**Under-ride transport vehicle: product brief**

**Who needs it**
- Warehouse operators who run fleets of 20 to 100 vehicles and repair them with their own fitters.
- A low driverless vehicle drives under a standing goods carrier, lifts it and takes it to a picking station.

**Must fit**
- Carriers: underside 360 mm above the floor, 830 mm clear between the legs. Lift the feet at least 30 mm.
- Charging station: two 48 V contacts, 80 A, 206 mm apart and 184 mm above the floor. A 24 V pilot contact sits 19 mm above each. It accepts a stop up to 15 mm aside.
- Data Matrix markers on the floor.

**Performance**
- Payload 1,200 kg, its centre up to 750 mm above the floor and 80 mm from the vehicle's middle.
- 1.5 m/s loaded; ramps of 5%.
- Emergency stop within 2.5 m, loaded and downhill; holds on the ramp without power.
- Turns on the spot within a 1.2 m circle.
- Lifts in 5 s.
- Five hours' work at an average draw of 385 W; recharged in 40 minutes.
- Own mass 300 kg at most, for the service hoists.

**Surroundings and safety**
- Indoors, 10 to 40 °C, IP21.
- Works only inside a locked fence with a site-wide radio emergency stop.
- No gap that opens as the vehicle lifts may admit a finger.

**Upkeep**
- A fitter with hand tools changes a battery or a drive wheel in 30 minutes.

**Business**
- 300 vehicles a year.
- Works cost below €14,000.
- We build industrial vehicles. In house and at regular suppliers we have casting, forging, machining, gear cutting, plate and sheet work, welding, plastics and rubber moulding, coating, and electronics assembly.

# The design

The carrier sets the envelope. I take 340 mm for the lowered height, which leaves 20 mm under the carrier, and a 60 mm stroke, which lifts its feet 40 mm. A width of 750 mm leaves 40 mm to each leg. With a length of 967 mm and skirt corners of 150 mm radius, the furthest corner is 541 mm from the middle.

With 260 kg of its own, the loaded vehicle weighs 1,460 kg. A 5% ramp pulls it with 1,460 × 9.81 × 0.05 = 716 N. The lift raises the payload and 46 kg of deck, which is 12.2 kN.

**Grip without weight**

Two driven wheels at mid-length and four castors turn the vehicle on the spot. Two steered drive units would also do it, but they need two steering servos on top of two drives and a lift. Five servos against three decides it at this works cost.

Six wheels on a real floor need suspension, and the drive wheels need grip. Braking takes 1,800 N, so I want about 2.3 kN on each drive wheel when loaded. Springs alone can't give that: 4.6 kN is more than the empty vehicle's 2.55 kN, and it would stand on its drive wheels with the castors in the air. So the payload has to press the wheels down.

Each wheel therefore sits on a rocker, a 15 mm S355 plate pivoted 127 mm behind the wheel axis. The lift actuator hangs on a cross link between the rockers' upper arms, 130 mm above the pivots. It pulls when it lifts. With the deck up it pulls about 3.9 kN, which puts 3.9 × 130/127 = 4.0 kN on the two wheels, a third of the load. Soft springs of 200 N each keep the empty vehicle's wheels down.

At the end of a 5% ramp the middle wheels must follow 340 × 0.05/2 = 8.5 mm. The rockers allow 10 mm each way before rubber buffers stop them.

**Wheel drives**

A 200 mm wheel at 1.5 m/s turns at 143 rpm. A 3,000 rpm servo through 20:1 gives 150 rpm. The torque is 2.4 × 20 × 0.94 = 45 N m, so both wheels push with 900 N. That covers the ramp's 716 N and leaves 184 N for rolling resistance. The peak is 1,620 N.

The ratio is split: 10:1 in a planetary gearbox whose taper roller bearings carry the wheel, and 2:1 in a toothed belt. A motor in line with the gearbox would run from 178 mm to 42 mm from the centre line, through the opening in the frame's web and, on the left, into the marker camera's plug. The belt puts it above the gearbox instead, pointing outward. The belt housings are milled aluminium, with slots for tension. The wheel is a turned aluminium centre with a polyurethane tyre moulded on, held by eight screws from outside.

**One motor under the deck**

Four screw jacks would lift the deck, but they need four screws kept in step, and they put nothing on the drive wheels. One ball screw on the centre line pulls a 150 mm lever on the front shaft. A push rod turns the rear shaft with it, and 64 mm arms raise four rods.

The arms swing from 10° below level to 49° above. At the foot of the stroke the ram pulls 12.2 × 63/130 = 5.9 kN. The motor gives 1.27 N m × 5 × 2π/5 mm = 8.0 kN, of which I expect 6.5 kN after losses. At the top the arms' reach falls from 63 to 42 mm, so the pull falls too and the castors keep more of the load while driving. The motor lies under the screw, 75 mm lower, which saves its 125 mm of length.

The cross bar, 20 × 45 mm with a 23 mm bore, sees 2.95 kN × 282 mm / 5,850 mm³ = 142 MPa. With the load 80 mm off centre toward a corner, one pad carries up to 4.4 kN at rest. The 70 × 20 mm deck beam then sees 4.4 kN × 174 mm / 4,670 mm³ = 164 MPa. Both are S355. At its peak, 2.5 times the rated torque, the motor could pull 20 kN against a jammed deck and bend the bar with 482 MPa. Its amplifier's current is therefore limited to 1.25 times the rated torque: 10 kN at most, or 241 MPa, where the bar yields at 345 MPa.

The rods keep the deck level. Two guide columns, each in one short bush with 0.3 mm of play, stop its sway.

**Frame and cover**

At 300 a year I weld the frame from laser-cut S355 and S235 plate. Tabs and slots locate most of the inner plates, so there is no pattern to pay for and little jigging. A welded frame won't hold four bores in line, so each lever set runs on one fixed axle that drops into open saddles. The end shells are rolled. Levers are cut plates welded to turned tubes, clocked by flats. Pins are turned C45; the screw's gears are hobbed from case-hardening steel.

The hood is vacuum-formed ABS, 4 mm thick, with 2° of draft and 10 mm blends. It needs only a one-sided mould, where an injection tool nearly a metre long would be spread over few parts. Steel load pads pass through it to the deck frame, so the hood carries no payload. Black strips behind its front notches still lap the frame by 12 mm with the deck up. Two more, of 5 mm ABS, are glued to the flat of the frame's nose and tail after painting, and narrow the gap behind the skirt. The tail's strip is cut to pass above and between the contacts' insulators.

**Supply and wiring**

Two 48 V, 30 Ah packs hold 2,880 Wh; five hours at 385 W take 1,925 Wh. I buy the packs, amplifiers, motors, wheel gearboxes, castors, camera and safety relay. The charge contacts are copper on acetal in the tail. The pilots sit 2 mm behind them, so they make last and break first.

Power leads run mainly along the right web and signals along the left, through edged slots and under clamps. Motor cables have a free bend where they cross to the rockers and the actuator.

**Building and repairing it**

The frame is welded and painted, then takes the floor electronics and harness. The linkage is built on the bench and drops into its saddles. Drive units, cross link with actuator, lift rods, castors and batteries follow, then the deck and hood.

For service, the four load pads unscrew and the hood lifts off with its plate. The left battery's plug is then open from above; the right one's lies 13 mm below a rail of the deck frame, which eight screws from above set free. Lifting eyes fit the load pads' threads.

**Check against the brief**

- Carrier fit: met; 340 mm lowered, 400 mm raised, 750 mm wide.
- Turning circle: met, 1,082 mm.
- Charging station: the contacts' places are met. With a stop 15 mm aside, the 32 mm wide pilots leave 1 mm; to be tested.
- Payload: lifting force met by calculation, with a thin margin. The lift is rated at 13.5 kN against 12.2 kN at its worst point, the foot of the stroke. That rests on the losses I expect; to be tested. If they are higher, the current limit still allows a quarter more torque. Fatigue at the deck beam's screw holes and the levers' welds must be worked out for the buyer's number of lifts.
- Load position: met by calculation. Under the spring brakes' 1,800 N the load's height and offset tip with about 2.1 kN m. The braking also shifts 1.4 kN from the castors to the drive wheels; the 8.3 kN left on the castors, at 310 mm, resists with 2.6 kN m. The controller must hold curves to 0.5 m/s².
- Speed: met, 1.57 m/s at rated motor speed.
- Ramp: met for short climbs, on the motors' peak. Long ones are to be tested, once the buyer has given their length: if rolling resistance passes 184 N, only 1.3% of the weight, the motors work above their rating.
- Emergency stop: not shown yet. Driving forward it takes 1.8 m downhill on the motors and 1.5 m on the spring brakes, plus reaction time. The 0.7 m left is under 0.5 s at full speed, so the delays of radio, relay and amplifiers must be added up. In reverse, braking takes 1.4 kN off the drive wheels, so the spring brakes need a grip of 1.8/3.2 = 0.56; to be tested. If the tyres slip, reversing must be slower.
- Holding: met; the two brakes hold 1,800 N against 716 N.
- Lifting time: 3 s at full speed; to be tested with ramps.
- Mass: met, 260 kg.
- Running time: capacity met; the 385 W average is to be tested.
- Recharge: 40 Ah at 80 A takes 30 minutes; the taper at the end is to be tested, and the packs' maker must confirm 40 A for each.
- Stop within 15 mm, IP21, temperature and the 30-minute repairs: to be tested.
- Finger gaps: seen from the side no slot opens, because skirt and strips still lap the frame with the deck up. From below, the bare gap behind the skirt would be up to 15.8 mm wide at the middle of nose and tail, where a 12 mm test finger enters and can be pinched as the deck comes down. The strips on the frame leave 15.8 − 5 = 10.8 mm, and beside them the gap is no wider: met as drawn. The tolerances of hood and frame must fit into the 1.2 mm to spare, which is to be worked out, then tested with a test finger.
- Works cost: not costed; the parts must be priced against the €14,000 before release. Three servos, tabbed plate and the formed hood serve it.

Some weak spots stay open. There is no scanner or bumper, so safety rests on the fence and the radio stop. If the supply fails, the brakes close at once, and on a very grippy floor the empty vehicle may nod: they give 90 N m a wheel, and its rear castors lift at 64 unless the tyres slide first. I must ask the buyer for the floor's highest grip. If the deck jams at full speed, the turning gears add a blow that the lift motor's current limit can't stop; whether the cross bar stands it must be worked out from their inertia, then tested.

design.py (build123d, millimetres) builds the pieces and their assembly, and ends with product, the parts list, where each made piece names the folder of its shop programs. Its other words: bodies: what moves as one, the first standing still; joins: how the copies of a body hold; joints: a tree, each at 0 in the pose drawn; stops: copies that meet at the end of a range; loops: pins that close a linkage; couples: gears, screws, belts and cables; rolls: how it runs on the floor; springs: their two ends; cables: drawn only; order: each copy with the way it comes from, and how far; show: about six seconds of the product at work; along: threaded on before the wire is fixed; beside: lies by the product; carries: the load of its use; yearly: how many are made in a year; spec: the ratings, loads, sizes and flows of such a product; drives: what moves each axis; tools: tool points with their payload; tolerances: datums, sizes and fits that matter, by piece. Part 1 of 4:

FILE: design.py
"""Under-ride automated guided vehicle: two sprung drive wheels, four castors, and a deck that one screw actuator lifts on four rods.

The nose points to -y, the charge contacts to +y; +x is the vehicle's left side. The deck is drawn down.
"""
import math
from functools import cache

from build123d import *


LENGTH, WIDTH, HEIGHT, STROKE = 967, 750, 340, 60
PAYLOAD_KG = 1200
SIDES = (1, -1)  # left, right
LOW = (Align.CENTER, Align.CENTER, Align.MIN)
HIGH = (Align.CENTER, Align.CENTER, Align.MAX)
PITCH = {3: 0.5, 4: 0.7, 5: 0.8, 6: 1, 8: 1.25, 10: 1.5, 12: 1.75, 16: 2}
CLEAR = {3: 3.4, 4: 4.5, 5: 5.5, 6: 6.6, 8: 9, 10: 11, 12: 14}
SUNK_HEAD = {6: 13.44, 8: 17.92}  # ISO 10642
WELD_GAP = 0.1
EDGE_BREAK = 0.3  # the chamfer on cut edges that a hand meets

# Hood. An end of an outline is (half length, radius of its bow, radius of its corners).
HOOD_TOP = HEIGHT - 4  # the load pads make the full height
HOOD_WALL, HOOD_DRAFT, HOOD_BLEND = 4, 2, 10
SKIRT_END, SKIRT_Z = (LENGTH / 2, 2000, 150), 200
TOP_HALF_W, TOP_NOSE, TOP_TAIL = 350, (365, 1400, 85), (416, 2000, 105)
BEVEL_Z, BEVEL_HALF_W, BEVEL_NOSE, BEVEL_TAIL = 275, 400, (530, 1800, 135), (503, 2000, 155)  # where the bevel would run out
RIM_TAIL, RIM_SHOULDER = (340, 208), (-400, 232)  # (y, z) of the skirt's edge along the side
CHIN_Z, CHIN_NOTCH, CHIN_END = 192, (290, 242), 328  # the skirt's edge across the nose
GUARD_Z, GUARD_H, GUARD_T, GUARD_LEGS = 212, 46, 2, (70, 30)  # black strips behind the notches: with the deck up they still lap the chassis wall by 12, so no slot opens for a finger
BAND_EDGE, BAND_DEPTH, BAND_FLANK, BAND_BLEND = ((80, -480), (149, 180), (134, 480)), 6, 18, 14
EYE_X, EYE_FRONT, EYE_REAR = 270, -267, 278
EYES = [(s * EYE_X, y) for y in (EYE_FRONT, EYE_REAR) for s in SIDES]
EYE_TURNS = (25, 130, 25, 160)
SEAT_D, SEAT_FLOOR_D, SEAT_DEPTH, SEAT_HOLE, SEAT_BLEND = 90, 74, 3, 50, 20

# Load pads: in service they are screwed in where the lifting eyes were, stand 4 above the hood, and take the carrier's weight straight to the lift frame
PAD_D, PAD_T, PAD_BOSS, PAD_BOSS_L = 75, 6, 40, 10
PAD_STUD_L, PAD_RELIEF, PAD_SPANNER = 24, (13, 4), (56, 5)
FACING_D, FACING_T, FACING_PROUD = 69, 3, 1.5  # rubber, 80 Shore A, grips the carrier with 0.6 or more; the hardest stop asks 0.13 with 1200 kg and 0.51 with 100
PADS_AT, PADS_PITCH = (-490, -400), 90

# Deck plate and lift frame
HOOD_PAD = (70, 420, 8)  # lies over a rail of the frame
SEAT_RING = (70, 52, 7)  # closed-cell foam, squeezed to 5: it keeps drips out
DECK_T, DECK_TOP = 3, HOOD_TOP - HOOD_WALL - HOOD_PAD[2]
DECK_W, DECK_FRONT, DECK_REAR, DECK_CORNER = 650, -335, 375, 90
FRAME_T, BEAM_W = 20, 70
FRAME_Z = DECK_TOP - DECK_T - FRAME_T
POST_D, POST_FLANGE, POST_FLANGE_T, EYE_THREAD = 25, 40, 8, 16
BEAMS_Y = (EYE_FRONT - 30, EYE_REAR)  # the middles of the two beams; the front one lies ahead of its eyes, for the length of the actuator
FRAME_LUG_W, FRAME_LUG_T, LUG_PITCH, LUG_THREAD, LUG_PAD = 46, 20, 28, (8, 18), (70, 96)
RIB, RIB_Y = (580, 40, 8), EYE_REAR - BEAM_W / 2  # the rib keeps the guide columns parallel under load
COLUMN_SEAT, COLUMN_FACE, COLUMN_SINK = (42, 10), (30, 2), 22
COLUMN_TOP = FRAME_Z - COLUMN_SEAT[1] + COLUMN_FACE[1]

# Chassis
BODY_HALF_W, BODY_END, BODY_FLAT = 364, (464, 500, 135), 155
BODY_LAND = 6  # straight between the two rolled radii
CLEARANCE, BODY_TOP, WALL, PLATE = 25, 284, 5, 8
SIDE_TOP = 300  # the side walls stay behind the skirt with the deck up
TAB_PLAY, TAB_SHORT = 0.2, 1  # welded plates stand in slots, with that play all round and room for a plug weld
FLOOR_Z = CLEARANCE + PLATE
INSIDE_X, INSIDE_Y = BODY_HALF_W - WALL, BODY_END[0] - WALL
WEB_X, SHELF_Y, SHELF_Z, SHELF_T = 120, 245, 133, 10
SHELF_TOP = SHELF_Z + SHELF_T
WEB_SLOT, WEB_SLOT_R, WEB_SLOTS_Y, WEB_SLOT_Z = (84, 44), 10, (-130, 160), 62  # cable ways
WEB_NOTCH, WEB_NOTCH_Z = 88, 56  # pulleys and belt come out through it
WEB_TAB, WEB_TAB_Y, LUG_TAB, LUG_TAB_AT, STOP_TAB, STOP_TAB_AT, ANCHOR_TAB = 40, 400, 30, 30, 16, -18, 16
AERIAL_Y, AERIAL, AERIAL_STUD, AERIAL_SHELF, AERIAL_TAB = 410, (44, 16), (12, 12), 52, 30  # the aerials stand above the steel, under the hood's bevel
ARCH_R, ARCH_PLAY = 107, 6
WINDOW, WINDOW_Z = (236, 74), 88
FIXTURE_X, FIXTURE_Z = 120, BODY_TOP - 10  # two holes hold the tail shell while its window is chamfered; the tail strip covers them
END_STRIP, END_STRIP_Z, STRIP_TONGUE = (270, 92, 5), 186, (100, 32)  # on the flat of nose and tail: they narrow the gap behind the skirt from 15.8 to 10.8, so no finger enters; the tail's tongue lies between the insulators
SERVICE_Y, SERVICE_T = 417, 4  # the y of the panel in the recess behind the window, and its thickness
SWITCH_X, SWITCH_PITCH, SWITCH_HOLE = -25, 72, 52
SOCKET_X, SOCKET_PITCH, SOCKET_HOLE = 72, 62, (30, 46)
PANEL, PANEL_AT, PANEL_T, PANEL_SCREWS = (128, 94), (-172, 94), 2, (108, 74)
BUTTON_AT, BUTTON_PITCH, BUTTON_D, BUTTON_WINDOW = (-158, 90), 33, 22, 68
CONTACT, CONTACT_X, CONTACT_Z, CONTACT_PITCH = (85, 24, 6), 103, 184, 32
INSULATOR, INSULATOR_RISE, INSULATOR_BOSS = (100, 50, 6), 7, (84, 36)
PILOT, PILOT_RISE, PILOT_PITCH = (32, 8, 4), 19, 20  # 2 behind the charge contact, so it makes last and breaks first; wide enough for a stop 15 aside
BACKING_T, CONTACT_BAR, CONTACT_SLEEVE_D, SLEEVE_HOLE, PILOT_WAY = 3, (84, 20, 3), 10, 10.5, 8
GASKET_T, GASKET_SQUEEZE = 5, 1.5  # the foam takes up the scatter of wall, paint and plastic, so the screws always clamp copper on copper
BACKING_Y = INSIDE_Y - GASKET_T + GASKET_SQUEEZE
CONTACT_SLEEVE_L = INSULATOR[2] + BODY_END[0] - BACKING_Y + BACKING_T

# Castors, as far into the corners as their wells go
CASTOR_X, CASTOR_Y, CASTOR_D, CASTOR_TRAIL, CASTOR_WELL, WELL_WALL = 250, 340, 100, 30, 190, 3
CASTOR_PLATE, CASTOR_HOLES = (120, 100, 8), (96, 76)
CASTORS = [(s * CASTOR_X, e * CASTOR_Y) for e in (-1, 1) for s in SIDES]

# Drive wheel
WHEEL_D, WHEEL_W, WHEEL_X, RIM_D, RIM_BORE = 200, 50, 316, 150, 128  # a stock size
AXLE_Z, TREAD_R = WHEEL_D / 2, 4
RIM_GROOVE, RIM_GROOVES = (5, 2), (10, 35)  # they key the tyre against scrub; width and depth, and where each starts
DISH_D, DISH_DEPTH, WHEEL_SEAT, WHEEL_PILOT = 132, 4, 32, 3
WHEEL_HOLE, WHEEL_SINK = 10, (11, 6)
OUTPUT_D, OUTPUT_PCD = 63, 50  # flange after ISO 9409-1-50-7-M6, with an eighth screw

# Drive unit
ROCKER_X, ROCKER_T = 292, 15
GEARBOX_D, GEARBOX_FLANGE, GEARBOX_FLANGE_T, GEARBOX_PCD, GEARBOX_RATIO = 90, 118, 8, 109, 10
INPUT_PILOT, INPUT_PCD, SPIGOT_L, SHAFT_D, SHAFT_L, KEY_W = 50, 70, 3, 19, 32, 6
MOUNT_X, HOUSING_T, HOUSING_FLOOR, HOUSING_R, POCKET_R, COVER_T = 178, 42, 12, 54, 44, 2
MOTOR_SQUARE, MOTOR_L, MOTOR_SPIGOT, MOTOR_PCD, TENSION = 80, 136, 70, 90, 2
BELT_PITCH, BELT_W, BELT_TEETH, SMALL_TEETH, LARGE_TEETH, BELT_C = 5, 25, 80, 24, 48, 108.3
HOUSING_TOP, HOUSING_CORNER, SINK = BELT_C + HOUSING_R, 19, (11, 6.5)  # counterbore for M6 after DIN 974
RIM_MIDDLE = (HOUSING_R + POCKET_R) / 2
COVER_SCREWS = [(s * x, y) for x, y in ((RIM_MIDDLE / math.sqrt(2), -RIM_MIDDLE / math.sqrt(2)), (RIM_MIDDLE, 55), (RIM_MIDDLE, BELT_C + 25)) for s in SIDES]
PULLEY_L, PULLEY_HUB, PULLEY_RECESS = 38, 9.6, 6

PIVOT_Y, KEEPER_PITCH, KEEPER_W, KEEPER_T = 127, 30, 26, 4
PIN_D, PIN_PLAY, PIN_HEAD, PIN_HEAD_T, BUSH_OD, BUSH_FLANGE_T = 20, 0.04, 24, 3, 23, 1.5
BUSH_MOUTH = BUSH_OD + 2 * BUSH_FLANGE_T  # a wrapped bush bends into its flange with a radius of its thickness (ISO 3547), and each seat is chamfered by as much
HUB_D, HUB_X, HUB_L, AXLE_LUG_X, LUG_T = 40, 255, 102, 243, 10
ROCKER_SWING, NOSE_Y, NOSE_H, BUFFER = 4.5, -89, 20, (20, 20, 3)
BUFFER_GAP = NOSE_H / 2 + (PIVOT_Y - NOSE_Y) * math.sin(math.radians(ROCKER_SWING))
JOINT_Y, ARM_T, JOINT_BEARING, JOINT_RING_W = 100, 15, (20, 35, 16), 12
JOINT_SEAT, JOINT_LIP = JOINT_BEARING[1] - 0.015, 30  # 35 M7; the ring is pressed in against a shoulder
BALL_PIN_D = PIN_D - 0.015  # 20 g6, in the spherical bearings
SHIM, SHIMS = (PIN_D, 28, 1), 2  # that many on each side of a joint's ball; moved from one side to the other, they fit the cross link to a chassis that is up to 4 wider or narrower
SHIM_PACK = SHIMS * SHIM[2]
SPACER = (21, 25, 17)
JOINT_X = ROCKER_X - SHIM_PACK - JOINT_BEARING[2] / 2
ARM_X = JOINT_X + JOINT_RING_W / 2 - ARM_T
CLEVIS_Y, BAR_W, BAR_T = 225, 45, 20
ARM_REBATE, ARM_PITCH, ARM_THREAD = 3, 24, (8, 26)  # the arms are screwed to the bar's ends, and the shoulder of a rebate takes the actuator's pull
# Each spring presses with 200 N (150 to 250 over the travel). Braking adds 100 / 127 of its force to the wheel: the empty vehicle keeps its rear castors down up to 64 N m a wheel, and its tyres slide at about 50.
SPRING_X, SPRING_D, SPRING_WIRE, SPRING_L, SPRING_PRELOAD, SPRING_COILS = 333, 25, 3, 85, 39, 15
SPRING_ROD_L, SPRING_EYE_T, STEM_D, ANCHOR_Y, ANCHOR_T, ANCHOR_HOLE = 300, 17, 16, -50, 15, 18
SPRING_Y = ANCHOR_Y - ANCHOR_T

# Lift linkage
SHAFT_Z, LIFT_ARM, MAIN_ARM, CRANK_ARM = 100, 64, 150, 55
SWING, LIFT_LEAD = 30, 20  # the main lever swings that far each way from upright; the lift arms lead it, from 10 below level to 49 above, so with the deck up the ram pulls less and the castors keep their load
SIN, COS = math.sin(math.radians(SWING)), math.cos(math.radians(SWING))
LIFT_EYE = (-LIFT_ARM * math.cos(math.radians(LIFT_LEAD)), LIFT_ARM * math.sin(math.radians(LIFT_LEAD)))
SHAFT_OFFSET, ROD_OFFSET = 56, 46  # a shaft lies that far behind its beam, and behind the heads of its rods
FRONT_Y, REAR_Y = SHAFTS_Y = [y + SHAFT_OFFSET for y in BEAMS_Y]
RODS_Y = [y - ROD_OFFSET for y in SHAFTS_Y]
LEVER_TUBE_D, LEVER_TUBE_ID, LEVER_TUBE_L, LEVER_BOSS_R = 50, 32, 234, 36
CHEEK_FLAT, LEVER_FLAT = 23.5, 22  # from the tube's axis: the flats clock the levers, and their ends are the levers' shoulders
LEVER_AXLE_D, LEVER_AXLE_L, LEVER_BUSH, LEVER_BUSH_FLANGE_T, AXLE_SINK, AXLE_SEAT = 30, 288, (34, 16, 42), 2, 15, 6  # both bushes of a lever set run on one axle, so the welded chassis needs no bores in line
SADDLE_W, SADDLE_T, SADDLE_BELOW, SADDLE_ABOVE = 52, 20, 38, 18
SADDLE_X = WEB_X + SADDLE_T / 2
LEVER_X, LEVER_T, CHEEK_X, CHEEK_T = 65, 15, 25.5, 10
BALL_W, ROD_THREAD, ROD_END_L, ROD_ENGAGE = 21, 16, 66, 22
ROD_BOSS_D, ROD_BOSS_L = 28, 6
ROD_X, ROD_TOP_Z = LEVER_X + LEVER_T + ROD_BOSS_L + BALL_W / 2, FRAME_Z - 30
FOOT_OFFSET, ROD_FOOT_Z = LIFT_ARM * math.cos(math.radians(SWING - LIFT_LEAD)), SHAFT_Z - LIFT_ARM * math.sin(math.radians(SWING - LIFT_LEAD))
ROD_LEAN = ROD_OFFSET - FOOT_OFFSET
ROD_L = math.hypot(ROD_TOP_Z - ROD_FOOT_Z, ROD_LEAN)
SLEEVE_L, SLEEVE_AF, SLEEVE_THREAD_L = round(ROD_L - 2 * (ROD_END_L - ROD_ENGAGE)), 25, ROD_ENGAGE + 8
PUSH_T, PUSH_H, PUSH_PLAY = 12, 30, 1.5  # each end lies in a fork: between the bell crank and the right main lever in front, the bell crank and a cheek behind
PUSH_DIP, PUSH_BENDS = 8, (60, 95)  # the shank drops between these distances from each pin, so the gear case swings clear above it
PUSH_SPACER_L = LEVER_X - CHEEK_X - CHEEK_T - BUSH_FLANGE_T - PUSH_T - PUSH_PLAY
CRANK_Y, CRANK_Z = -CRANK_ARM * SIN, SHAFT_Z + CRANK_ARM * COS
GUIDE_X, GUIDE_Y, GUIDE_OD, GUIDE_ID, GUIDE_SEAT, GUIDE_SPIGOT, COLUMN_L, COLUMN_THREAD = 165, 292, 40, 27, 21, (34, 8), 120, (12, 24)
GUIDE_BORE, GUIDE_BUSH_OD, GUIDE_PLAY = 25, 28, 0.3  # the four rods keep the deck level; one short bush a column only stops its sway, and lets the sleeve lean by 0.7 degrees
COLUMN_D = GUIDE_BORE - GUIDE_PLAY
OVERTRAVEL = 5  # wheels that drop into a hollow lower the deck by 4; beyond that the frame lands on the guide bushes
GUIDE_L = FRAME_Z - COLUMN_SEAT[1] - OVERTRAVEL - BUSH_FLANGE_T - SHELF_TOP
SENSORS_Z = (COLUMN_TOP - COLUMN_L + 7, COLUMN_TOP - COLUMN_L + STROKE - 7)  # the motor's absolute encoder ends the ram's stroke; these check the deck, 7 before each end

# Lift actuator
ACT_Z, HEAD_Y = SHAFT_Z + MAIN_ARM * COS, FRONT_Y - MAIN_ARM * SIN
GEAR_CASE_Y, GEAR_CASE_T, GEAR_BOSS_T, GEAR_POCKET_T, GEAR_CASE_R, GEAR_POCKET_R = 185, 42, 72, 30, 72, 66.5
MODULE, PINION_TEETH, GEAR_TEETH, GEAR_W, GEAR_HUB_L, BACKLASH = 1.25, 20, 100, 16, 6, 0.06
GEAR_C = MODULE * (PINION_TEETH + GEAR_TEETH) / 2
GEAR_COVER_T, GEAR_SCREWS = 10, [(s * x, y) for x, y in ((58, 58), (32, -72)) for s in SIDES]
BEARING = (20, 47, 14)
BEARING_Y = 123
TUBE_OD, TUBE_ID, TUBE_PILOT, TUBE_FLANGE, TUBE_SCREWS = 70, 65, 3, (92, 82, 8), (72, 60)
TUBE_SEAT, TUBE_COLLAR_L, SPIGOT_PLAY = 75, 3.5, 0.04  # the tube is turned all over, and a loose flange clamps its collar into the gear case's seat: no weld aims the ram's guide
FLANGE_AT = GEAR_BOSS_T - TUBE_PILOT + TUBE_COLLAR_L
SCREW_D, SCREW_LEAD, SCREW_L, NUT_D, NUT_L, NUT_FLANGE, NUT_FLANGE_T, NUT_PCD = 25, 5, 245, 40, 51, 62, 10, 51
NUT_FLATS, NUT_ANGLES = 48, (0, 45, 135, 180, 225, 315)
# The head's thread ends at any angle. So the head is tried on the ram first, and the nut takes that one of eight places which brings its nipple within 23 degrees of the top;
# the tube is then turned under its flange until the grease hole lies over the nipple.
RAM_HOLES = 8
RAM_D, RAM_COLLAR_L, RAM_THREAD, RAM_THREAD_L, RING_L = 50, 18, 42, 20, 6
HEAD_D, HEAD_L, HEAD_BORE = 62, 54, 28
CAP_L, CAP_LIP, CAP_SCREW_AT, WIPER, GREASE_HOLE = 20, 7, 10, (56, 5), 12
BREATHER_D, BREATHER_TIP, BREATHER_HEAD, BREATHER_VENT = GREASE_HOLE + 0.1, (GREASE_HOLE - 1, 1), (15, 1.5), 3  # the actuator breathes through the plug in its grease hole
RAM_STROKE, RAM_SPARE = 2 * MAIN_ARM * SIN, 12.5  # the spare travel at each end covers the 10.2 by which the rockers move the anchor; at the outer stop 4 of thread still lie beyond the nut
TUBE_REAR = GEAR_CASE_Y - GEAR_BOSS_T + TUBE_PILOT
NUT_Y = TUBE_REAR - RAM_STROKE - RAM_SPARE - NUT_FLANGE_T - 7  # the heads of the nut's screws stay clear of the gear case
TUBE_FRONT = NUT_Y - RAM_COLLAR_L - RING_L - RAM_SPARE - CAP_L
TUBE_L, RAM_L = TUBE_REAR - TUBE_FRONT, round(NUT_Y - TUBE_FRONT + CAP_LIP + RAM_STROKE + RAM_SPARE, 1)
GREASE_AT = TUBE_REAR - NUT_Y - NUT_FLANGE_T / 2  # over the nut's nipple with the deck down; gears and bearings are packed for life
LIFT_MOTOR_SQUARE, LIFT_MOTOR_L, LIFT_SPIGOT, LIFT_PCD, LIFT_SHAFT_D = 60, 125, 50, 70, 14
PINION_HUB_D, PINION_HUB_L, PINION_PIN = 21.5, 10, 4

# Electrics
BATTERY, BATTERY_X, BATTERY_Y = (174, 322, 130), 220, -246
BATTERY_PLUG, BATTERY_PLUG_AT, BATTERY_FUSE, BATTERY_FUSE_AT = (32, 36, 10), (-52, 125, 7), (24, 60, 16), (55, 110)
TRAY_T, TRAY_LIP, TRAY_TAB, TRAY_TAB_W, STRAP_W, STRAP_T, STRAP_FOOT = 3, 22, 29, 104, 50, 2, 27
STRAP_PAD, PAD_SQUEEZE = (STRAP_W - 6, 280, 3), 0.5
TRAY_HALF_W = BATTERY[0] / 2 + 0.3 + TRAY_T
FIXING_Y, CLINCH_HOLE = 424, 8.7
STRAP_HOLES = [(BATTERY_X + s * 15, FIXING_Y) for s in SIDES]
TRAY_HOLES = [(BATTERY_X + s * 42, FIXING_Y) for s in SIDES] + [(342, 262)]
MOUNT_T = 5
MOUNT_TOP = SHELF_TOP + MOUNT_T
CAMERA, CAMERA_SCREWS, CAMERA_WELL = (70, 70, 50), 56, 76
BRACKET_SPAN, BRACKET_H, BRACKET_FOOT, BRACKET_T, BRACKET_SCREWS = 96, 30, 26, 2, (126, 46)
AMPLIFIER, AMPLIFIER_HOLES = (80, 130, 42), (60, 118)
AMPLIFIERS = [(220, WEB_SLOTS_Y[0]), (-220, WEB_SLOTS_Y[0]), (186, WEB_SLOTS_Y[1])]  # left wheel, right wheel, lift; their plugs face the webs' slots
CONVERTER_AT = (-186, WEB_SLOTS_Y[1])
RELAY_AT, RECEIVER_AT, SLIM_PITCH = (-60, -395), (65, -395), 104
CONTACTORS, CONTACTOR_PITCH = [(-315, 318, 90), (-180, 372, 0)], 68
FUSE_AT, FUSE_PITCH, BLOCK_AT, BLOCK_PITCH = (-245, 312), 88, (-268, 392), 66
RESISTOR_AT, RESISTOR_PITCH = (-209, 290), 44
COMPUTER, COMPUTER_AT, COMPUTER_HOLES = (116, 84, 52), (268, 316), (128, 60)
BOARD, BOARD_AT, BOARD_HOLES, STANDOFF_L = (110, 76, 1.6), (192, 402), (102, 68), 12
BOARD_PLUGS = {"lower limit": (-36, -31), "upper limit": (-22, -31), "pendant": (8, -31), "computer": (34, -31), "supply": (-42, -14), "safety relay": (-42, -3),
               "main switch": (-44, 14), "pilots": (-38, 31), "contactors": (-20.5, 31), "left panel": (4, 31), "right panel": (31, 31)}
CLAMP, CLAMP_T, CLAMP_SCREW_AT, CLAMP_SLOT, CLAMP_PAD = (42, 20, 29), 2, 20, 4, (36, 20, 3)
CLAMP_PLACES = [(-196, 43, 0), (80, 56, CLAMP_SLOT / 2), (232, 43, 0)]  # (y, z) of a cable clamp's underside, and how far the left one is slid up and the right one down
CLAMPS = [(s, y, z, s * slid) for y, z, slid in CLAMP_PLACES for s in SIDES][:-1]
GROMMET_T, GROMMET_LIP = 1.2, 3


# ---------------------------------------------------------------- outlines and places

def grid(w, h, at=(0, 0)):
    return [(at[0] + i * w / 2, at[1] + j * h / 2) for j in SIDES for i in SIDES]


def ring(pcd, count, start=0):
    return [polar(pcd / 2, start + 360 * k / count) for k in range(count)]


def polar(r, degrees):
    return r * math.cos(math.radians(degrees)), r * math.sin(math.radians(degrees))


def pair(pitch, at, turn=0):
    dx, dy = polar(pitch / 2, turn)
    return [(round(at[0] + s * dx, 6), round(at[1] + s * dy, 6)) for s in SIDES]


def outline(*circles):
    """The face that a cord encloses, laid counter-clockwise round circles (x, y, r); r = 0 is a corner, r < 0 a hollow."""
    runs = []
    for (ax, ay, ar), (bx, by, br) in zip(circles, circles[1:] + circles[:1]):
        way = math.atan2(by - ay, bx - ax) + math.asin((ar - br) / math.hypot(bx - ax, by - ay))
        out = Vector(math.sin(way), -math.cos(way))
        runs.append((Vector(ax, ay) + out * ar, Vector(bx, by) + out * br))
    edges = []
    for (a, b), (c, _) in zip(runs, runs[1:] + runs[:1]):
        edges.append(Edge.make_line(a, b))
        if (c - b).length > 1e-6:
            edges.append(Edge.make_tangent_arc(b, b - a, c))
    return Face(Wire(edges))


def end_turn(half_w, end, flat=0, land=0):
    """For a bowed end: the y at which the side ends, and the angle through which the bow turns."""
    half_l, bow, corner = end
    turn = math.asin((half_w - corner - flat) / math.hypot(bow - corner, land)) - math.atan2(land, bow - corner)
    return half_l - bow + (bow - corner) * math.cos(turn) - land * math.sin(turn), math.degrees(turn)


def plan(half_w, nose, tail, flat=0, land=0, inset=0):
    """The vehicle's outline from above: straight sides, round corners and bowed ends, which may be flat in the middle and have a straight land before each corner."""
    ends = []
    for way, end in ((1, tail), (-1, nose)):
        half_l, bow, corner = end
        side_y, turn = end_turn(half_w, end, flat, land)
        on_corner = lambda s, a: Vector(s * (half_w - corner + polar(corner - inset, a)[0]), side_y + polar(corner - inset, a)[1]) * way
        on_bow = lambda s, a: Vector(s * (flat + polar(bow - inset, a)[0]), half_l - bow + polar(bow - inset, a)[1]) * way
        edges = [Edge.make_three_point_arc(on_corner(1, 0), on_corner(1, 40), on_corner(1, 90 - turn))]
        if flat:
            edges += [Edge.make_line(on_corner(1, 90 - turn), on_bow(1, 90 - turn)), Edge.make_three_point_arc(on_bow(1, 90 - turn), on_bow(1, 90 - turn / 2), on_bow(1, 90)),
                      Edge.make_line(on_bow(1, 90), on_bow(-1, 90)),
                      Edge.make_three_point_arc(on_bow(-1, 90), on_bow(-1, 90 - turn / 2), on_bow(-1, 90 - turn)), Edge.make_line(on_bow(-1, 90 - turn), on_corner(-1, 90 - turn))]
        else:
            edges.append(Edge.make_three_point_arc(on_bow(1, 90 - turn), on_bow(1, 90), on_bow(-1, 90 - turn)))
        ends.append(edges + [Edge.make_three_point_arc(on_corner(-1, 90 - turn), on_corner(-1, 40), on_corner(-1, 0))])
    return Face(Wire([*ends[0], Edge.make_line(ends[0][-1] @ 1, ends[1][0] @ 0), *ends[1], Edge.make_line(ends[1][-1] @ 1, ends[0][0] @ 0)]))


def body_plan(inset=0):
    return plan(BODY_HALF_W, BODY_END, BODY_END, BODY_FLAT, BODY_LAND, inset)


SEAM_Y, BOW_TURN = end_turn(BODY_HALF_W, BODY_END, BODY_FLAT, BODY_LAND)


def half_section(points):
    """The face between points (diameter, z), to be revolved about z."""
    return Face(Wire.make_polygon([(d / 2, 0, z) for d, z in points]))


def folded(points, t):
    """The section of a bent sheet along its middle line, with inside radii of one thickness."""
    line = FilletPolyline(*points, radius=1.5 * t, mode=Mode.PRIVATE).wire()
    sides = [[(e.position_at(k) + e.tangent_at(k).cross(Vector(0, 0, s * t / 2))) for k in (0, 0.5, 1)] for s in SIDES for e in line.order_edges()]
    edges = [Edge.make_line(a, c) if (b - (a + c) / 2).length < 1e-6 else Edge.make_three_point_arc(a, b, c) for a, b, c in sides]
    half = len(sides) // 2
    return Face(Wire(edges + [Edge.make_line(sides[0][0], sides[half][0]), Edge.make_line(sides[half - 1][2], sides[-1][2])]))


def tapped(d, depth):
    """A blind tapped hole below z = 0, drilled three pitches deeper than its thread."""
    core, end = d - PITCH[d], depth + 3 * PITCH[d]
    return Solid.revolve(half_section([(0, 0), (d, 0), (d, -depth), (core, -depth), (core, -end), (0, -end - 0.3 * core)]), 360, Axis.Z)


def bush_seat(length):
    """The bore for a flanged bush above z = 0, chamfered at both mouths."""
    return Solid.revolve(half_section([(0, 0), (BUSH_MOUTH, 0), (BUSH_OD, BUSH_FLANGE_T), (BUSH_OD, length - BUSH_FLANGE_T), (BUSH_MOUTH, length), (0, length)]), 360, Axis.Z)


def involute_teeth(teeth):
    pitch = MODULE * teeth / 2
    base, tip, root = pitch * math.cos(math.radians(20)), pitch + MODULE, pitch - 1.25 * MODULE
    unwound = lambda r: math.tan(a := math.acos(min(base / r, 1))) - a
    half = lambda r: math.degrees((math.pi * MODULE / 2 - BACKLASH) / (2 * pitch) + unwound(pitch) - unwound(r))
    radii = (root, pitch - 0.2 * MODULE, tip)
    edges = []
    for k in range(teeth):
        a = 360 * k / teeth
        rise, fall = [polar(r, a - half(r)) for r in radii], [polar(r, a + half(r)) for r in radii[::-1]]
        edges += [Edge.make_three_point_arc(*rise), Edge.make_line(rise[2], fall[0]), Edge.make_three_point_arc(*fall), Edge.make_line(fall[2], polar(root, a + 360 / teeth - half(root)))]
    return Face(Wire(edges))


def place(x, y, z, z_dir=(0, 0, 1), x_dir=(1, 0, 0)):
    return Location(Plane((x, y, z), x_dir, z_dir))


def outward(s, x, y, z):
    """On side s, with the piece's z pointing out and its y up."""
    return place(s * x, y, z, (s, 0, 0), (0, s, 0))


def inward(s, x, y, z):
    return place(s * x, y, z, (-s, 0, 0), (0, -s, 0))


def upright(s, x, t, y=0, z=0):
    """A plate between x and x + t on side s, with its x along the vehicle and its y up."""
    return place(x if s > 0 else -x - t, y, z, (1, 0, 0), (0, 1, 0))


def forward(x, y, z):
    return place(x, y, z, (0, -1, 0))


def rearward(x, y, z):
    return place(x, y, z, (0, 1, 0), (-1, 0, 0))


def downward(x, y, z):
    return place(x, y, z, (0, 0, -1))


# ---------------------------------------------------------------- hood and deck

def band_plan(grow, z):
    (ax, ay), (bx, by), (cx, cy) = BAND_EDGE
    a, b, c = [(ax + grow, ay), (bx + grow, by), (cx + grow, cy)]
    flip = lambda p: (-p[0], p[1])
    return Pos(Z=z) * Face(Wire([Edge.make_three_point_arc(a, b, c), Edge.make_line(c, flip(c)), Edge.make_three_point_arc(flip(c), flip(b), flip(a)), Edge.make_line(flip(a), a)]))


@cache
def hood_form(wall, bottom=CHIN_Z):
    """The hood as a solid form: its outside for wall = 0, its inside for the wall's thickness."""
    top, lean = HOOD_TOP - wall, math.tan(math.radians(HOOD_DRAFT))

    def bevel_plan(z):
        def along(high, low):
            run = (low - high) / (HOOD_TOP - BEVEL_Z)
            return high + run * (HOOD_TOP - z) - wall * math.hypot(1, run)

        mix = lambda high, low: high + (low - high) * (HOOD_TOP - z) / (HOOD_TOP - BEVEL_Z)
        end = lambda high, low: (along(high[0], low[0]), mix(high[1], low[1]), mix(high[2], low[2]) - 1.3 * wall)
        return Pos(Z=z) * plan(along(TOP_HALF_W, BEVEL_HALF_W), end(TOP_NOSE, BEVEL_NOSE), end(TOP_TAIL, BEVEL_TAIL))

    with BuildPart() as crown:
        loft([bevel_plan(BEVEL_Z), bevel_plan(top)], ruled=True)
        extrude(bevel_plan(BEVEL_Z), amount=BEVEL_Z - bottom + 1, dir=(0, 0, -1))
    with BuildPart() as form:
        loft([Pos(Z=z) * plan(WIDTH / 2, SKIRT_END, SKIRT_END, inset=wall + (z - SKIRT_Z) * lean) for z in (bottom, HOOD_TOP + 1)], ruled=True)
        add(crown.part, mode=Mode.INTERSECT)
        skirt = [f for f in form.faces() if f.bounding_box().min.Z < bottom + 1]
        creases = [e for f in skirt for e in f.edges() if e.bounding_box().min.Z > BEVEL_Z]
        fillet(creases + list(form.faces().sort_by(Axis.Z)[-1].edges()), HOOD_BLEND - wall)
        # sunk centre band
        flank = BAND_FLANK / BAND_DEPTH
        shift = wall * (math.hypot(1, flank) - flank)
        loft([band_plan(shift, top - BAND_DEPTH), band_plan(shift + BAND_FLANK + flank, top + 1)], ruled=True, mode=Mode.SUBTRACT)
        band_floor = form.faces().filter_by(Plane.XY).group_by(Axis.Z)[1][0]
        fillet(band_floor.edges().sort_by(SortBy.LENGTH)[:2], BAND_BLEND - wall)
        # round seats of the lifting eyes
        flank = (SEAT_D - SEAT_FLOOR_D) / 2 / SEAT_DEPTH
        shift = wall * (math.hypot(1, flank) - flank)
        with Locations(*[(x, y, top - SEAT_DEPTH) for x, y in EYES]):
            Cone(SEAT_FLOOR_D / 2 + shift, SEAT_D / 2 + shift + flank, SEAT_DEPTH + 1, align=LOW, mode=Mode.SUBTRACT)
        for z, radius in ((top, SEAT_BLEND - wall), (top - SEAT_DEPTH, SEAT_BLEND + wall)):
            fillet(form.edges().filter_by(GeomType.CIRCLE).filter_by(lambda e: e.is_closed and abs(e.arc_center.Z - z) < 0.01), radius)
    return form.part


def rim_along_side(y):
    """Height of the skirt's edge: level round the tail, rising toward the nose."""
    return RIM_TAIL[1] + (RIM_SHOULDER[1] - RIM_TAIL[1]) * max(RIM_TAIL[0] - y, 0) / (RIM_TAIL[0] - RIM_SHOULDER[0])


@cache
def rim_waste():
    """All that is trimmed from the skirt."""
    far, low, shoulder = LENGTH / 2 + 10, CHIN_Z - 10, RIM_SHOULDER[0]
    with BuildPart() as waste:
        with BuildSketch(Plane.YZ):
            Polygon((shoulder, low), (far, low), (far, RIM_TAIL[1]), RIM_TAIL, RIM_SHOULDER, align=None)
        extrude(amount=far, both=True)
        with BuildSketch(Plane.XZ.offset(-shoulder)):
            with BuildLine():
                notch_x, notch_z = CHIN_NOTCH
                ThreePointArc((-notch_x + 25, notch_z - 3), (0, CHIN_Z), (notch_x - 25, notch_z - 3))
                for s in SIDES:
                    ThreePointArc((s * (notch_x - 25), notch_z - 3), (s * notch_x, notch_z), (s * CHIN_END, RIM_SHOULDER[1]))
                    Polyline((s * CHIN_END, RIM_SHOULDER[1]), (s * far, RIM_SHOULDER[1]), (s * far, low), (0, low))
            make_face()
        extrude(amount=far + shoulder)
    return waste.part


def make_hood():
    with BuildPart() as hood:
        add(hood_form(0, CHIN_Z - 2))
        add(hood_form(HOOD_WALL, CHIN_Z - 4), mode=Mode.SUBTRACT)
        add(rim_waste(), mode=Mode.SUBTRACT)
        with Locations(*[(x, y, HOOD_TOP) for x, y in EYES]):
            Hole(SEAT_HOLE / 2, 20)
    return hood.part


GUARD_Y, GUARD_TURN = end_turn(WIDTH / 2, SKIRT_END)
GUARD_AT = (WIDTH / 2 - SKIRT_END[2], -GUARD_Y)  # the centre of the skirt's corner
GUARD_R = round(SKIRT_END[2] - HOOD_WALL - (GUARD_Z + GUARD_H - SKIRT_Z) * math.tan(math.radians(HOOD_DRAFT)) - 0.05, 1)
GUARD_BEND = round(91 - GUARD_TURN, 1)  # its front leg is a chord of the skirt's bow


def make_finger_guard():
    front, side = GUARD_LEGS
    with BuildPart() as guard:
        with BuildSketch():
            with Locations((GUARD_R, 0)):
                Rectangle(GUARD_T, side, align=(Align.MAX, Align.MIN))
            with Locations(Rot(Z=-GUARD_BEND) * Pos(GUARD_R, 0)):
                Rectangle(GUARD_T, front, align=Align.MAX)
            add(Face.revolve(Edge.make_line((GUARD_R - GUARD_T, 0), (GUARD_R, 0)), GUARD_BEND, Axis((0, 0, 0), (0, 0, -1))))
        extrude(amount=GUARD_H / 2, both=True)
    return guard.part


def make_deck_plate():
    with BuildPart() as plate:
        with BuildSketch():
            with Locations((0, (DECK_FRONT + DECK_REAR) / 2)):
                RectangleRounded(DECK_W, DECK_REAR - DECK_FRONT, DECK_CORNER)
            with Locations(*EYES):
                Circle(POST_D / 2 + 0.5, mode=Mode.SUBTRACT)
        extrude(amount=DECK_T)
    return plate.part


def make_hood_pad():
    with BuildPart() as pad:
        with BuildSketch():
            RectangleRounded(*HOOD_PAD[:2], 20)
        extrude(amount=HOOD_PAD[2])
    return pad.part


def make_seat_ring():
    with BuildPart() as seal:
        Cylinder(SEAT_RING[0] / 2, SEAT_RING[2], align=LOW)
        Hole(SEAT_RING[1] / 2)
    return seal.part


def make_load_pad():
    """It lies on its facing, with the stud up."""
    seat, recess = PAD_T + PAD_BOSS_L, FACING_D + 0.6
    tip, (neck, relief) = seat + PAD_STUD_L, PAD_RELIEF
    with BuildPart() as pad:
        revolve(half_section([(0, FACING_T), (recess, FACING_T), (recess, FACING_PROUD), (PAD_D - 2, FACING_PROUD), (PAD_D, FACING_PROUD + 1), (PAD_D, PAD_T), (PAD_BOSS, PAD_T), (PAD_BOSS, seat),
                              (neck, seat), (neck, seat + relief), (EYE_THREAD, seat + relief), (EYE_THREAD, tip - 1.5), (EYE_THREAD - 3, tip), (0, tip)]), Axis.Z)
        chamfer([pad.edges().filter_by_position(Axis.Z, z - 0.01, z + 0.01).filter_by(GeomType.CIRCLE).sort_by(SortBy.RADIUS)[-1] for z in (PAD_T, seat)], EDGE_BREAK)
        with Locations(*ring(PAD_SPANNER[0], 2)):  # for a face spanner
            Hole(PAD_SPANNER[1] / 2)
    return pad.part


def make_pad_facing():  # bonded into its pad, whose rim takes the shear
    with BuildPart() as facing:
        with BuildSketch():
            Circle(FACING_D / 2)
            with Locations(*ring(PAD_SPANNER[0], 2)):
                Circle(PAD_SPANNER[1] / 2 + 0.5, mode=Mode.SUBTRACT)
        extrude(amount=FACING_T)
    return facing.part


LUG_X = ROD_X + BALL_W / 2 + FRAME_LUG_T / 2
LUGS = [(s * LUG_X, y) for y in RODS_Y for s in SIDES]
LUG_SCREWS = [p for at in LUGS for p in pair(LUG_PITCH, at, 90)]


def make_lift_frame():
    middle, span = sum(BEAMS_Y) / 2, BEAMS_Y[1] - BEAMS_Y[0]
    with BuildPart() as frame:
        with BuildSketch():
            with Locations((0, middle)):
                RectangleRounded(2 * EYE_X + BEAM_W, span + BEAM_W, 20)
                RectangleRounded(2 * EYE_X - BEAM_W, span - BEAM_W, 30, mode=Mode.SUBTRACT)
            with Locations(*[(s * GUIDE_X, GUIDE_Y) for s in SIDES]):
                Circle(COLUMN_SINK / 2 + FRAME_T)
            with Locations(*LUGS):  # makes up for the screw holes
                RectangleRounded(*LUG_PAD, 25)
        extrude(amount=FRAME_T)
        with Locations(*[(x, y, FRAME_T) for x, y in EYES]):
            Hole(POST_D / 2 + 0.15)
        with Locations(*[(s * GUIDE_X, GUIDE_Y, FRAME_T) for s in SIDES]):
            Hole(COLUMN_SINK / 2)
        with Locations(*[(x, y, FRAME_T) for x, y in LUG_SCREWS]):
            CounterSinkHole(CLEAR[8] / 2, SUNK_HEAD[8] / 2, counter_sink_angle=90)
    return frame.part


def make_column_seat():  # both are faced in one setting after welding; the wide hole lets the column find its place in the bush before the screw is tightened
    with BuildPart() as seat:
        Cylinder(COLUMN_SEAT[0] / 2, COLUMN_SEAT[1], align=LOW)
        with Locations(downward(0, 0, 0)):
            CounterBoreHole(CLEAR[12] / 2, COLUMN_FACE[0] / 2, COLUMN_FACE[1])
    return seat.part


def make_frame_rib():
    half, deep, t = RIB[0] / 2, RIB[1], RIB[2]
    with BuildPart() as rib:
        with BuildSketch():
            Polygon((-half, 0), (-half, -10), (-GUIDE_X, -deep), (GUIDE_X, -deep), (half, -10), (half, 0), align=None)
        extrude(amount=t)
    return rib.part


def make_frame_lug():  # it stays on its lift rod, and the frame is screwed onto it from above
    drop, half = FRAME_Z - ROD_TOP_Z, FRAME_LUG_W / 2
    with BuildPart() as lug:
        with BuildSketch():
            add(outline((0, 0, 21), (half, drop, 0), (-half, drop, 0)))
        extrude(amount=FRAME_LUG_T)
        Hole(ROD_THREAD / 2)
        with Locations(*[rearward(s * LUG_PITCH / 2, drop, FRAME_LUG_T / 2) for s in SIDES]):
            add(tapped(*LUG_THREAD), mode=Mode.SUBTRACT)
    return lug.part


def make_centring_post():
    top, d = POST_FLANGE_T + FRAME_T + DECK_T - 0.5, POST_D
    with BuildPart() as post:
        revolve(half_section([(0, 0), (POST_FLANGE - 1, 0), (POST_FLANGE, 0.5), (POST_FLANGE, POST_FLANGE_T), (d, POST_FLANGE_T), (d, top - 1), (d - 2, top), (0, top)]), Axis.Z)
        Hole(EYE_THREAD / 2)
    return post.part


def make_guide_column():
    d = COLUMN_D
    with BuildPart() as column:
        revolve(half_section([(0, 0), (d - 3, 0), (d, 1.5), (d, COLUMN_L - 0.5), (d - 1, COLUMN_L), (0, COLUMN_L)]), Axis.Z)
        with Locations((0, 0, COLUMN_L)):
            add(tapped(*COLUMN_THREAD), mode=Mode.SUBTRACT)
    return column.part


# ---------------------------------------------------------------- chassis

AMPLIFIER_SCREWS = [p for at in AMPLIFIERS + [CONVERTER_AT] for p in grid(*AMPLIFIER_HOLES, at)]
SLIM_SCREWS = pair(SLIM_PITCH, RELAY_AT, 90) + pair(SLIM_PITCH, RECEIVER_AT, 90)
FLOOR_SCREWS = AMPLIFIER_SCREWS + SLIM_SCREWS
FLOOR_HOLES = FLOOR_SCREWS + grid(*BRACKET_SCREWS)
CONTACT_SCREWS = [(s * CONTACT_X + k * CONTACT_PITCH, CONTACT_Z) for s in SIDES for k in (-1, 0, 1)]
SERVICE_SCREWS = pair(SWITCH_PITCH, (SWITCH_X, WINDOW_Z)) + pair(SOCKET_PITCH, (SOCKET_X, WINDOW_Z), 90)
FIXTURE_HOLES = [(s * FIXTURE_X, FIXTURE_Z) for s in SIDES]
BUTTONS = grid(BUTTON_PITCH, BUTTON_PITCH, BUTTON_AT)  # green, white, red, blue


def slot_for(w, h):
    """The opening for a tab of that section."""
    return w + 2 * TAB_PLAY, h + 2 * TAB_PLAY


def cut_edges(plate):
    """The edges of its lowest and its highest face."""
    faces = plate.faces().sort_by(Axis.Z)
    return faces[0].edges() + faces[-1].edges()


def make_floor_plate():
    with BuildPart() as floor:
        with BuildSketch() as flat:
            add(body_plan(WALL + WELD_GAP))
            with Locations(*[(s * BODY_HALF_W, 0) for s in SIDES]):  # room for the wheels and rockers
                RectangleRounded(2 * (BODY_HALF_W - WHEEL_X + 5), 180, 5, mode=Mode.SUBTRACT)
                RectangleRounded(2 * (BODY_HALF_W - ROCKER_X + 14), 90, 5, mode=Mode.SUBTRACT)
            with Locations(*CASTORS):
                Circle(CASTOR_WELL / 2 + 0.25, mode=Mode.SUBTRACT)
            with Locations(*grid(2 * WEB_X + PLATE, 2 * WEB_TAB_Y)):
                Rectangle(*slot_for(PLATE, WEB_TAB), mode=Mode.SUBTRACT)
            with Locations(*pair(2 * AXLE_LUG_X + LUG_T, (0, PIVOT_Y + LUG_TAB_AT))):
                Rectangle(*slot_for(LUG_T, LUG_TAB), mode=Mode.SUBTRACT)
            with Locations(*pair(2 * ROCKER_X + ROCKER_T, (0, NOSE_Y + STOP_TAB_AT))):
                Rectangle(*slot_for(BUFFER[0], STOP_TAB), mode=Mode.SUBTRACT)
            RectangleRounded(CAMERA_WELL, CAMERA_WELL, 10, mode=Mode.SUBTRACT)
        extrude(amount=PLATE)
        chamfer(cut_edges(floor), EDGE_BREAK)
        with Locations(*[downward(x, y, 0) for x, y in FLOOR_HOLES]):
            CounterSinkHole(5 / 2, 5 / 2 + EDGE_BREAK, counter_sink_angle=90)
    return floor.part


def make_side_wall():
    with BuildPart() as wall:
        with BuildSketch():
            with Locations((0, CLEARANCE)):
                Rectangle(2 * (SEAM_Y - WELD_GAP), SIDE_TOP - CLEARANCE, align=(Align.CENTER, Align.MIN))
            with Locations((0, AXLE_Z)):
                SlotCenterToCenter(2 * ARCH_PLAY, 2 * ARCH_R, rotation=90, mode=Mode.SUBTRACT)
            with Locations(BUTTON_AT):
                RectangleRounded(BUTTON_WINDOW, BUTTON_WINDOW, 8, mode=Mode.SUBTRACT)
            with Locations((ANCHOR_Y - ANCHOR_T / 2, ACT_Z)):  # behind the skirt
                Rectangle(*slot_for(ANCHOR_T, ANCHOR_TAB), mode=Mode.SUBTRACT)
        extrude(amount=WALL)
        chamfer(cut_edges(wall), EDGE_BREAK)
        with Locations((PIVOT_Y, AXLE_Z)):
            Hole(PIN_D / 2)
        with Locations((PIVOT_Y, AXLE_Z + KEEPER_PITCH), *grid(*PANEL_SCREWS, PANEL_AT)):
            Hole(5 / 2)
    return wall.part

def make_nose_shell():
    """Drawn at the tail's end, and turned round for the nose."""
    with BuildPart() as shell:
        with BuildSketch(Plane.XY.offset(CLEARANCE)):
            add(body_plan())
            add(body_plan(WALL), mode=Mode.SUBTRACT)
            with Locations((0, SEAM_Y)):
                Rectangle(WIDTH, LENGTH, align=(Align.CENTER, Align.MIN), mode=Mode.INTERSECT)
        extrude(amount=BODY_TOP - CLEARANCE)
        chamfer(cut_edges(shell), EDGE_BREAK)
        with Locations((0, BODY_END[0], BODY_TOP)):  # for the aerial shelf's tab
            Box(AERIAL_TAB + 2 * TAB_PLAY, 4 * WALL, WALL, align=HIGH, mode=Mode.SUBTRACT)
    return shell.part


def make_aerial_shelf():
    r, reach = AERIAL_SHELF / 2, INSIDE_Y - AERIAL_Y
    with BuildPart() as shelf:
        with BuildSketch():
            add(outline((0, 0, r), (r, reach, 0), (-r, reach, 0)))
            with Locations((0, reach)):
                Rectangle(AERIAL_TAB, 2 * (WALL - TAB_SHORT))
        extrude(amount=WALL)
        Hole(AERIAL_STUD[0] / 2)
    return shelf.part


def tail_openings():
    with BuildSketch(mode=Mode.PRIVATE) as openings:
        with Locations((0, WINDOW_Z)):
            RectangleRounded(*WINDOW, 32)
        with Locations(*[(s * CONTACT_X, CONTACT_Z + INSULATOR_RISE) for s in SIDES]):
            RectangleRounded(INSULATOR_BOSS[0] + 0.6, INSULATOR_BOSS[1] + 0.6, 4)
        with Locations(*FIXTURE_HOLES):
            Circle(CLEAR[6] / 2)
    return openings.sketch


def make_tail_shell():
    blank, openings = make_nose_shell(), tail_openings()
    with BuildPart() as shell:
        add(blank)
        extrude(Plane.XZ * openings, amount=LENGTH, dir=(0, 1, 0), mode=Mode.SUBTRACT)
        window = shell.faces().sort_by(Axis.Y)[-1].inner_wires().sort_by(SortBy.LENGTH)[-1]
        chamfer(window.edges(), EDGE_BREAK)
    return shell.part


def make_nose_strip():
    with BuildPart() as strip:
        with BuildSketch():
            Rectangle(*END_STRIP[:2], align=(Align.CENTER, Align.MIN))
        extrude(amount=END_STRIP[2])
    return strip.part


def make_tail_strip():
    width, high, t = END_STRIP
    with BuildPart() as strip:
        with BuildSketch():
            Rectangle(STRIP_TONGUE[0], high, align=(Align.CENTER, Align.MIN))
            with Locations((0, STRIP_TONGUE[1])):
                Rectangle(width, high - STRIP_TONGUE[1], align=(Align.CENTER, Align.MIN))
        extrude(amount=t)
    return strip.part


def make_web():
    with BuildPart() as web:
        with BuildSketch():
            with Locations((0, FLOOR_Z)):
                Rectangle(2 * (INSIDE_Y - WELD_GAP), SHELF_TOP - FLOOR_Z, align=(Align.CENTER, Align.MIN))
            with Locations(*pair(2 * WEB_TAB_Y, (0, FLOOR_Z))):
                Rectangle(WEB_TAB, 2 * (PLATE - TAB_SHORT))
            with Locations(*pair(2 * WEB_TAB_Y, (0, SHELF_Z))):  # the shelves' tabs lie here
                Rectangle(*slot_for(WEB_TAB, SHELF_T), align=(Align.CENTER, Align.MIN), mode=Mode.SUBTRACT)
            with Locations(*[(y, WEB_SLOT_Z) for y in WEB_SLOTS_Y]):
                RectangleRounded(*WEB_SLOT, WEB_SLOT_R, mode=Mode.SUBTRACT)
            with Locations(*[(y, SHAFT_Z - SADDLE_BELOW) for y in SHAFTS_Y]):
                Rectangle(*slot_for(SADDLE_W, HEIGHT), align=(Align.CENTER, Align.MIN), mode=Mode.SUBTRACT)
            with Locations((0, WEB_NOTCH_Z)):
                RectangleRounded(WEB_NOTCH, HEIGHT, 12, align=(Align.CENTER, Align.MIN), mode=Mode.SUBTRACT)
        extrude(amount=PLATE)
        with Locations(*[(y, z + CLAMP_SCREW_AT) for y, z, _ in CLAMP_PLACES]):
            Hole(5 / 2)
    return web.part


def make_axle_saddle():  # let into a web; a lever set's axle drops into it
    seat, half = LEVER_AXLE_D + 0.2, SADDLE_W / 2
    with BuildPart() as saddle:
        with BuildSketch():
            Polygon((-half, -SADDLE_BELOW), (half, -SADDLE_BELOW), (half, SADDLE_ABOVE), (seat / 2 + 2, SADDLE_ABOVE), (seat / 2, SADDLE_ABOVE - 5), (seat / 2, 0),
                    (-seat / 2, 0), (-seat / 2, SADDLE_ABOVE - 5), (-seat / 2 - 2, SADDLE_ABOVE), (-half, SADDLE_ABOVE), align=None)
            with Locations((0, (seat - LEVER_AXLE_D + PIN_PLAY) / 2)):
                Circle(seat / 2, mode=Mode.SUBTRACT)
        extrude(amount=SADDLE_T)
        with Locations(rearward(0, 0, SADDLE_T / 2)):
            Hole(8 / 2)
    return saddle.part


def shelf_plan(inset, edge_x, edge_y):
    with BuildSketch(mode=Mode.PRIVATE) as flat:
        add(body_plan(inset))
        with Locations((edge_x, edge_y)):
            Rectangle(WIDTH, LENGTH, align=(Align.MIN, Align.MIN), mode=Mode.INTERSECT)
    return flat.sketch


def make_castor_shelf():
    flat = shelf_plan(WALL + WELD_GAP, WEB_X + PLATE, SHELF_Y)
    with BuildPart() as shelf:
        with BuildSketch():
            add(flat)
            with Locations((WEB_X + PLATE, WEB_TAB_Y)):
                Rectangle(2 * (PLATE - TAB_SHORT), WEB_TAB)
            with Locations(*[(WEB_X, abs(y)) for y in SHAFTS_Y]):  # way in for the levers' axles
                RectangleRounded(LEVER_AXLE_L - 2 * WEB_X + 32, LEVER_AXLE_D + 6, 3, mode=Mode.SUBTRACT)
        extrude(amount=SHELF_T)
        with Locations((GUIDE_X, GUIDE_Y)):
            Hole(GUIDE_SPIGOT[0] / 2 + TAB_PLAY)
        with Locations(*grid(*CASTOR_HOLES, (CASTOR_X, CASTOR_Y))):
            Hole(8 / 2)
        with Locations(*TRAY_HOLES, *STRAP_HOLES):
            Hole(6 / 2)
    return shelf.part


def make_castor_well():  # keeps what the castor throws up from the electrics
    with BuildPart() as well:
        Cylinder(CASTOR_WELL / 2, SHELF_Z - CLEARANCE, align=LOW)
        Hole(CASTOR_WELL / 2 - WELL_WALL)
    return well.part


def make_axle_lug():
    foot = FLOOR_Z - AXLE_Z
    with BuildPart() as lug:
        with BuildSketch():
            add(outline((-36, foot, 0), (96, foot, 0), (96, foot + 12, 0), (0, 0, 24)))
            with Locations((LUG_TAB_AT, foot)):
                Rectangle(LUG_TAB, 2 * (PLATE - TAB_SHORT))
        extrude(amount=LUG_T)
        Hole(PIN_D / 2)
    return lug.part


def make_rocker_stop():
    jaw, foot, top = BUFFER_GAP + BUFFER[2], FLOOR_Z - AXLE_Z, SHELF_TOP - AXLE_Z - 2
    with BuildPart() as stop:
        with BuildSketch():
            add(outline((-31, foot, 0), (13, foot, 0), (13, -jaw, 0), (-11, 3 - jaw, -3), (-11, jaw - 3, -3), (13, jaw, 0), (13, top, 0), (-21, top - 10, 10)))
            with Locations((STOP_TAB_AT, foot)):
                Rectangle(STOP_TAB, 2 * (PLATE - TAB_SHORT))
        extrude(amount=BUFFER[0])
    return stop.part


def make_rocker_buffer():
    with BuildPart() as buffer:
        with BuildSketch():
            RectangleRounded(*BUFFER[:2], 2)
        extrude(amount=BUFFER[2])
    return buffer.part


def make_spring_anchor():
    reach = INSIDE_X - SPRING_X
    with BuildPart() as anchor:
        with BuildSketch():
            add(outline((0, 0, ANCHOR_HOLE / 2 + 8), (reach, -24, 0), (reach, 24, 0)))
            with Locations((reach, 0)):
                Rectangle(2 * (WALL - TAB_SHORT), ANCHOR_TAB)
        extrude(amount=ANCHOR_T)
        Hole(ANCHOR_HOLE / 2)
    return anchor.part


def make_guide_sleeve():
    with BuildPart() as sleeve:
        spigot, low = GUIDE_SPIGOT[0], -GUIDE_SPIGOT[1]
        revolve(half_section([(GUIDE_ID, low), (spigot - 2, low), (spigot, low + 1), (spigot, 0), (GUIDE_OD, 0), (GUIDE_OD, GUIDE_L), (GUIDE_BUSH_OD + 2 * BUSH_FLANGE_T, GUIDE_L), (GUIDE_BUSH_OD, GUIDE_L - BUSH_FLANGE_T),
                              (GUIDE_BUSH_OD, GUIDE_L - GUIDE_SEAT), (GUIDE_ID, GUIDE_L - GUIDE_SEAT)]), Axis.Z)
        with Locations(*[rearward(0, 0, z - SHELF_TOP) for z in SENSORS_Z]):  # M8 x 1 for the limit switches; on the right they stay empty
            Cylinder(8 / 2, GUIDE_OD, align=LOW, mode=Mode.SUBTRACT)
    return sleeve.part


SERVICE_LINE = [(SERVICE_Y + SERVICE_T / 2, FLOOR_Z), (SERVICE_Y + SERVICE_T / 2, SHELF_Z + SERVICE_T / 2), (INSIDE_Y - WELD_GAP, SHELF_Z + SERVICE_T / 2)]
SERVICE_W = 2 * (WEB_X - WELD_GAP)


def service_openings():
    with BuildSketch(mode=Mode.PRIVATE) as openings:
        with Locations((SWITCH_X, WINDOW_Z)):
            Circle(SWITCH_HOLE / 2)
        with Locations((SOCKET_X, WINDOW_Z)):
            RectangleRounded(*SOCKET_HOLE, 3)
        with Locations(*SERVICE_SCREWS):
            Circle(4 / 2)
    return openings.sketch


def make_service_panel():
    section, openings = folded(SERVICE_LINE, SERVICE_T), service_openings()
    with BuildPart() as panel:
        extrude(Plane.YZ * section, amount=SERVICE_W / 2, both=True)
        extrude(Plane.XZ * openings, amount=LENGTH, dir=(0, 1, 0), mode=Mode.SUBTRACT)
    return panel.part


def make_button_panel():
    with BuildPart() as panel:
        with BuildSketch():
            with Locations(PANEL_AT):
                RectangleRounded(*PANEL, 5)
            with Locations(*BUTTONS):
                Circle(BUTTON_D / 2 + 0.15, mode=Mode.SUBTRACT)  # 22.3 holes after IEC 60947-5-1
            with Locations(*grid(*PANEL_SCREWS, PANEL_AT)):
                Circle(CLEAR[5] / 2, mode=Mode.SUBTRACT)
        extrude(amount=PANEL_T)
    return panel.part


CONTACT_HOLES = [(k * CONTACT_PITCH, 0) for k in (-1, 0, 1)]
PILOT_HOLES = pair(PILOT_PITCH, (0, PILOT_RISE))


def make_charge_contact():
    with BuildPart() as contact:
        with BuildSketch():
            RectangleRounded(*CONTACT[:2], 4)
        extrude(amount=CONTACT[2])
        with Locations(*[(x, y, CONTACT[2]) for x, y in CONTACT_HOLES]):
            CounterSinkHole(CLEAR[6] / 2, SUNK_HEAD[6] / 2, counter_sink_angle=90)
    return contact.part


def make_pilot_contact():
    with BuildPart() as pilot:
        with BuildSketch():
            with Locations((0, PILOT_RISE)):
                RectangleRounded(*PILOT[:2], 2)
        extrude(amount=PILOT[2])
        with Locations(*PILOT_HOLES):
            Hole(3 / 2)
    return pilot.part


def make_contact_insulator():
    with BuildPart() as insulator:
        with BuildSketch():
            with Locations((0, INSULATOR_RISE)):
                RectangleRounded(*INSULATOR[:2], 5)
        extrude(amount=INSULATOR[2])
        with BuildSketch():  # fills the wall's opening
            with Locations((0, INSULATOR_RISE)):
                RectangleRounded(*INSULATOR_BOSS, 4)
        extrude(amount=0.5 - WALL)
        with Locations(*CONTACT_HOLES):
            Hole(SLEEVE_HOLE / 2)
        with Locations(*PILOT_HOLES):
            Hole(CLEAR[3] / 2)
    return insulator.part


def contact_cover(t):
    """It covers the wall's opening from inside."""
    with BuildPart() as cover:
        with BuildSketch():
            with Locations((0, INSULATOR_RISE)):
                RectangleRounded(*INSULATOR[:2], 5)
            with Locations(*CONTACT_HOLES):
                Circle(SLEEVE_HOLE / 2, mode=Mode.SUBTRACT)
            with Locations(*PILOT_HOLES):
                Circle(PILOT_WAY / 2, mode=Mode.SUBTRACT)
        extrude(amount=t)
    return cover.part


def make_contact_backing():
    return contact_cover(BACKING_T)


def make_contact_gasket():
    return contact_cover(GASKET_T)


def make_contact_sleeve():  # it takes the current and the screw's force past the plastic
    with BuildPart() as sleeve:
        Cylinder(CONTACT_SLEEVE_D / 2, CONTACT_SLEEVE_L, align=LOW)
        Hole(CLEAR[6] / 2)
    return sleeve.part


def make_contact_bar():
    with BuildPart() as bar:
        with BuildSketch():
            RectangleRounded(*CONTACT_BAR[:2], 4)
            with Locations(*CONTACT_HOLES):
                Circle(CLEAR[6] / 2, mode=Mode.SUBTRACT)
        extrude(amount=CONTACT_BAR[2])
    return bar.part


# ---------------------------------------------------------------- drive units and suspension

RIM_LINE = [(RIM_D, 0), *[(RIM_D - 2 * RIM_GROOVE[1] * deep, z + RIM_GROOVE[0] * far) for z in RIM_GROOVES for deep, far in ((0, 0), (1, 0), (1, 1), (0, 1))], (RIM_D, WHEEL_W)]
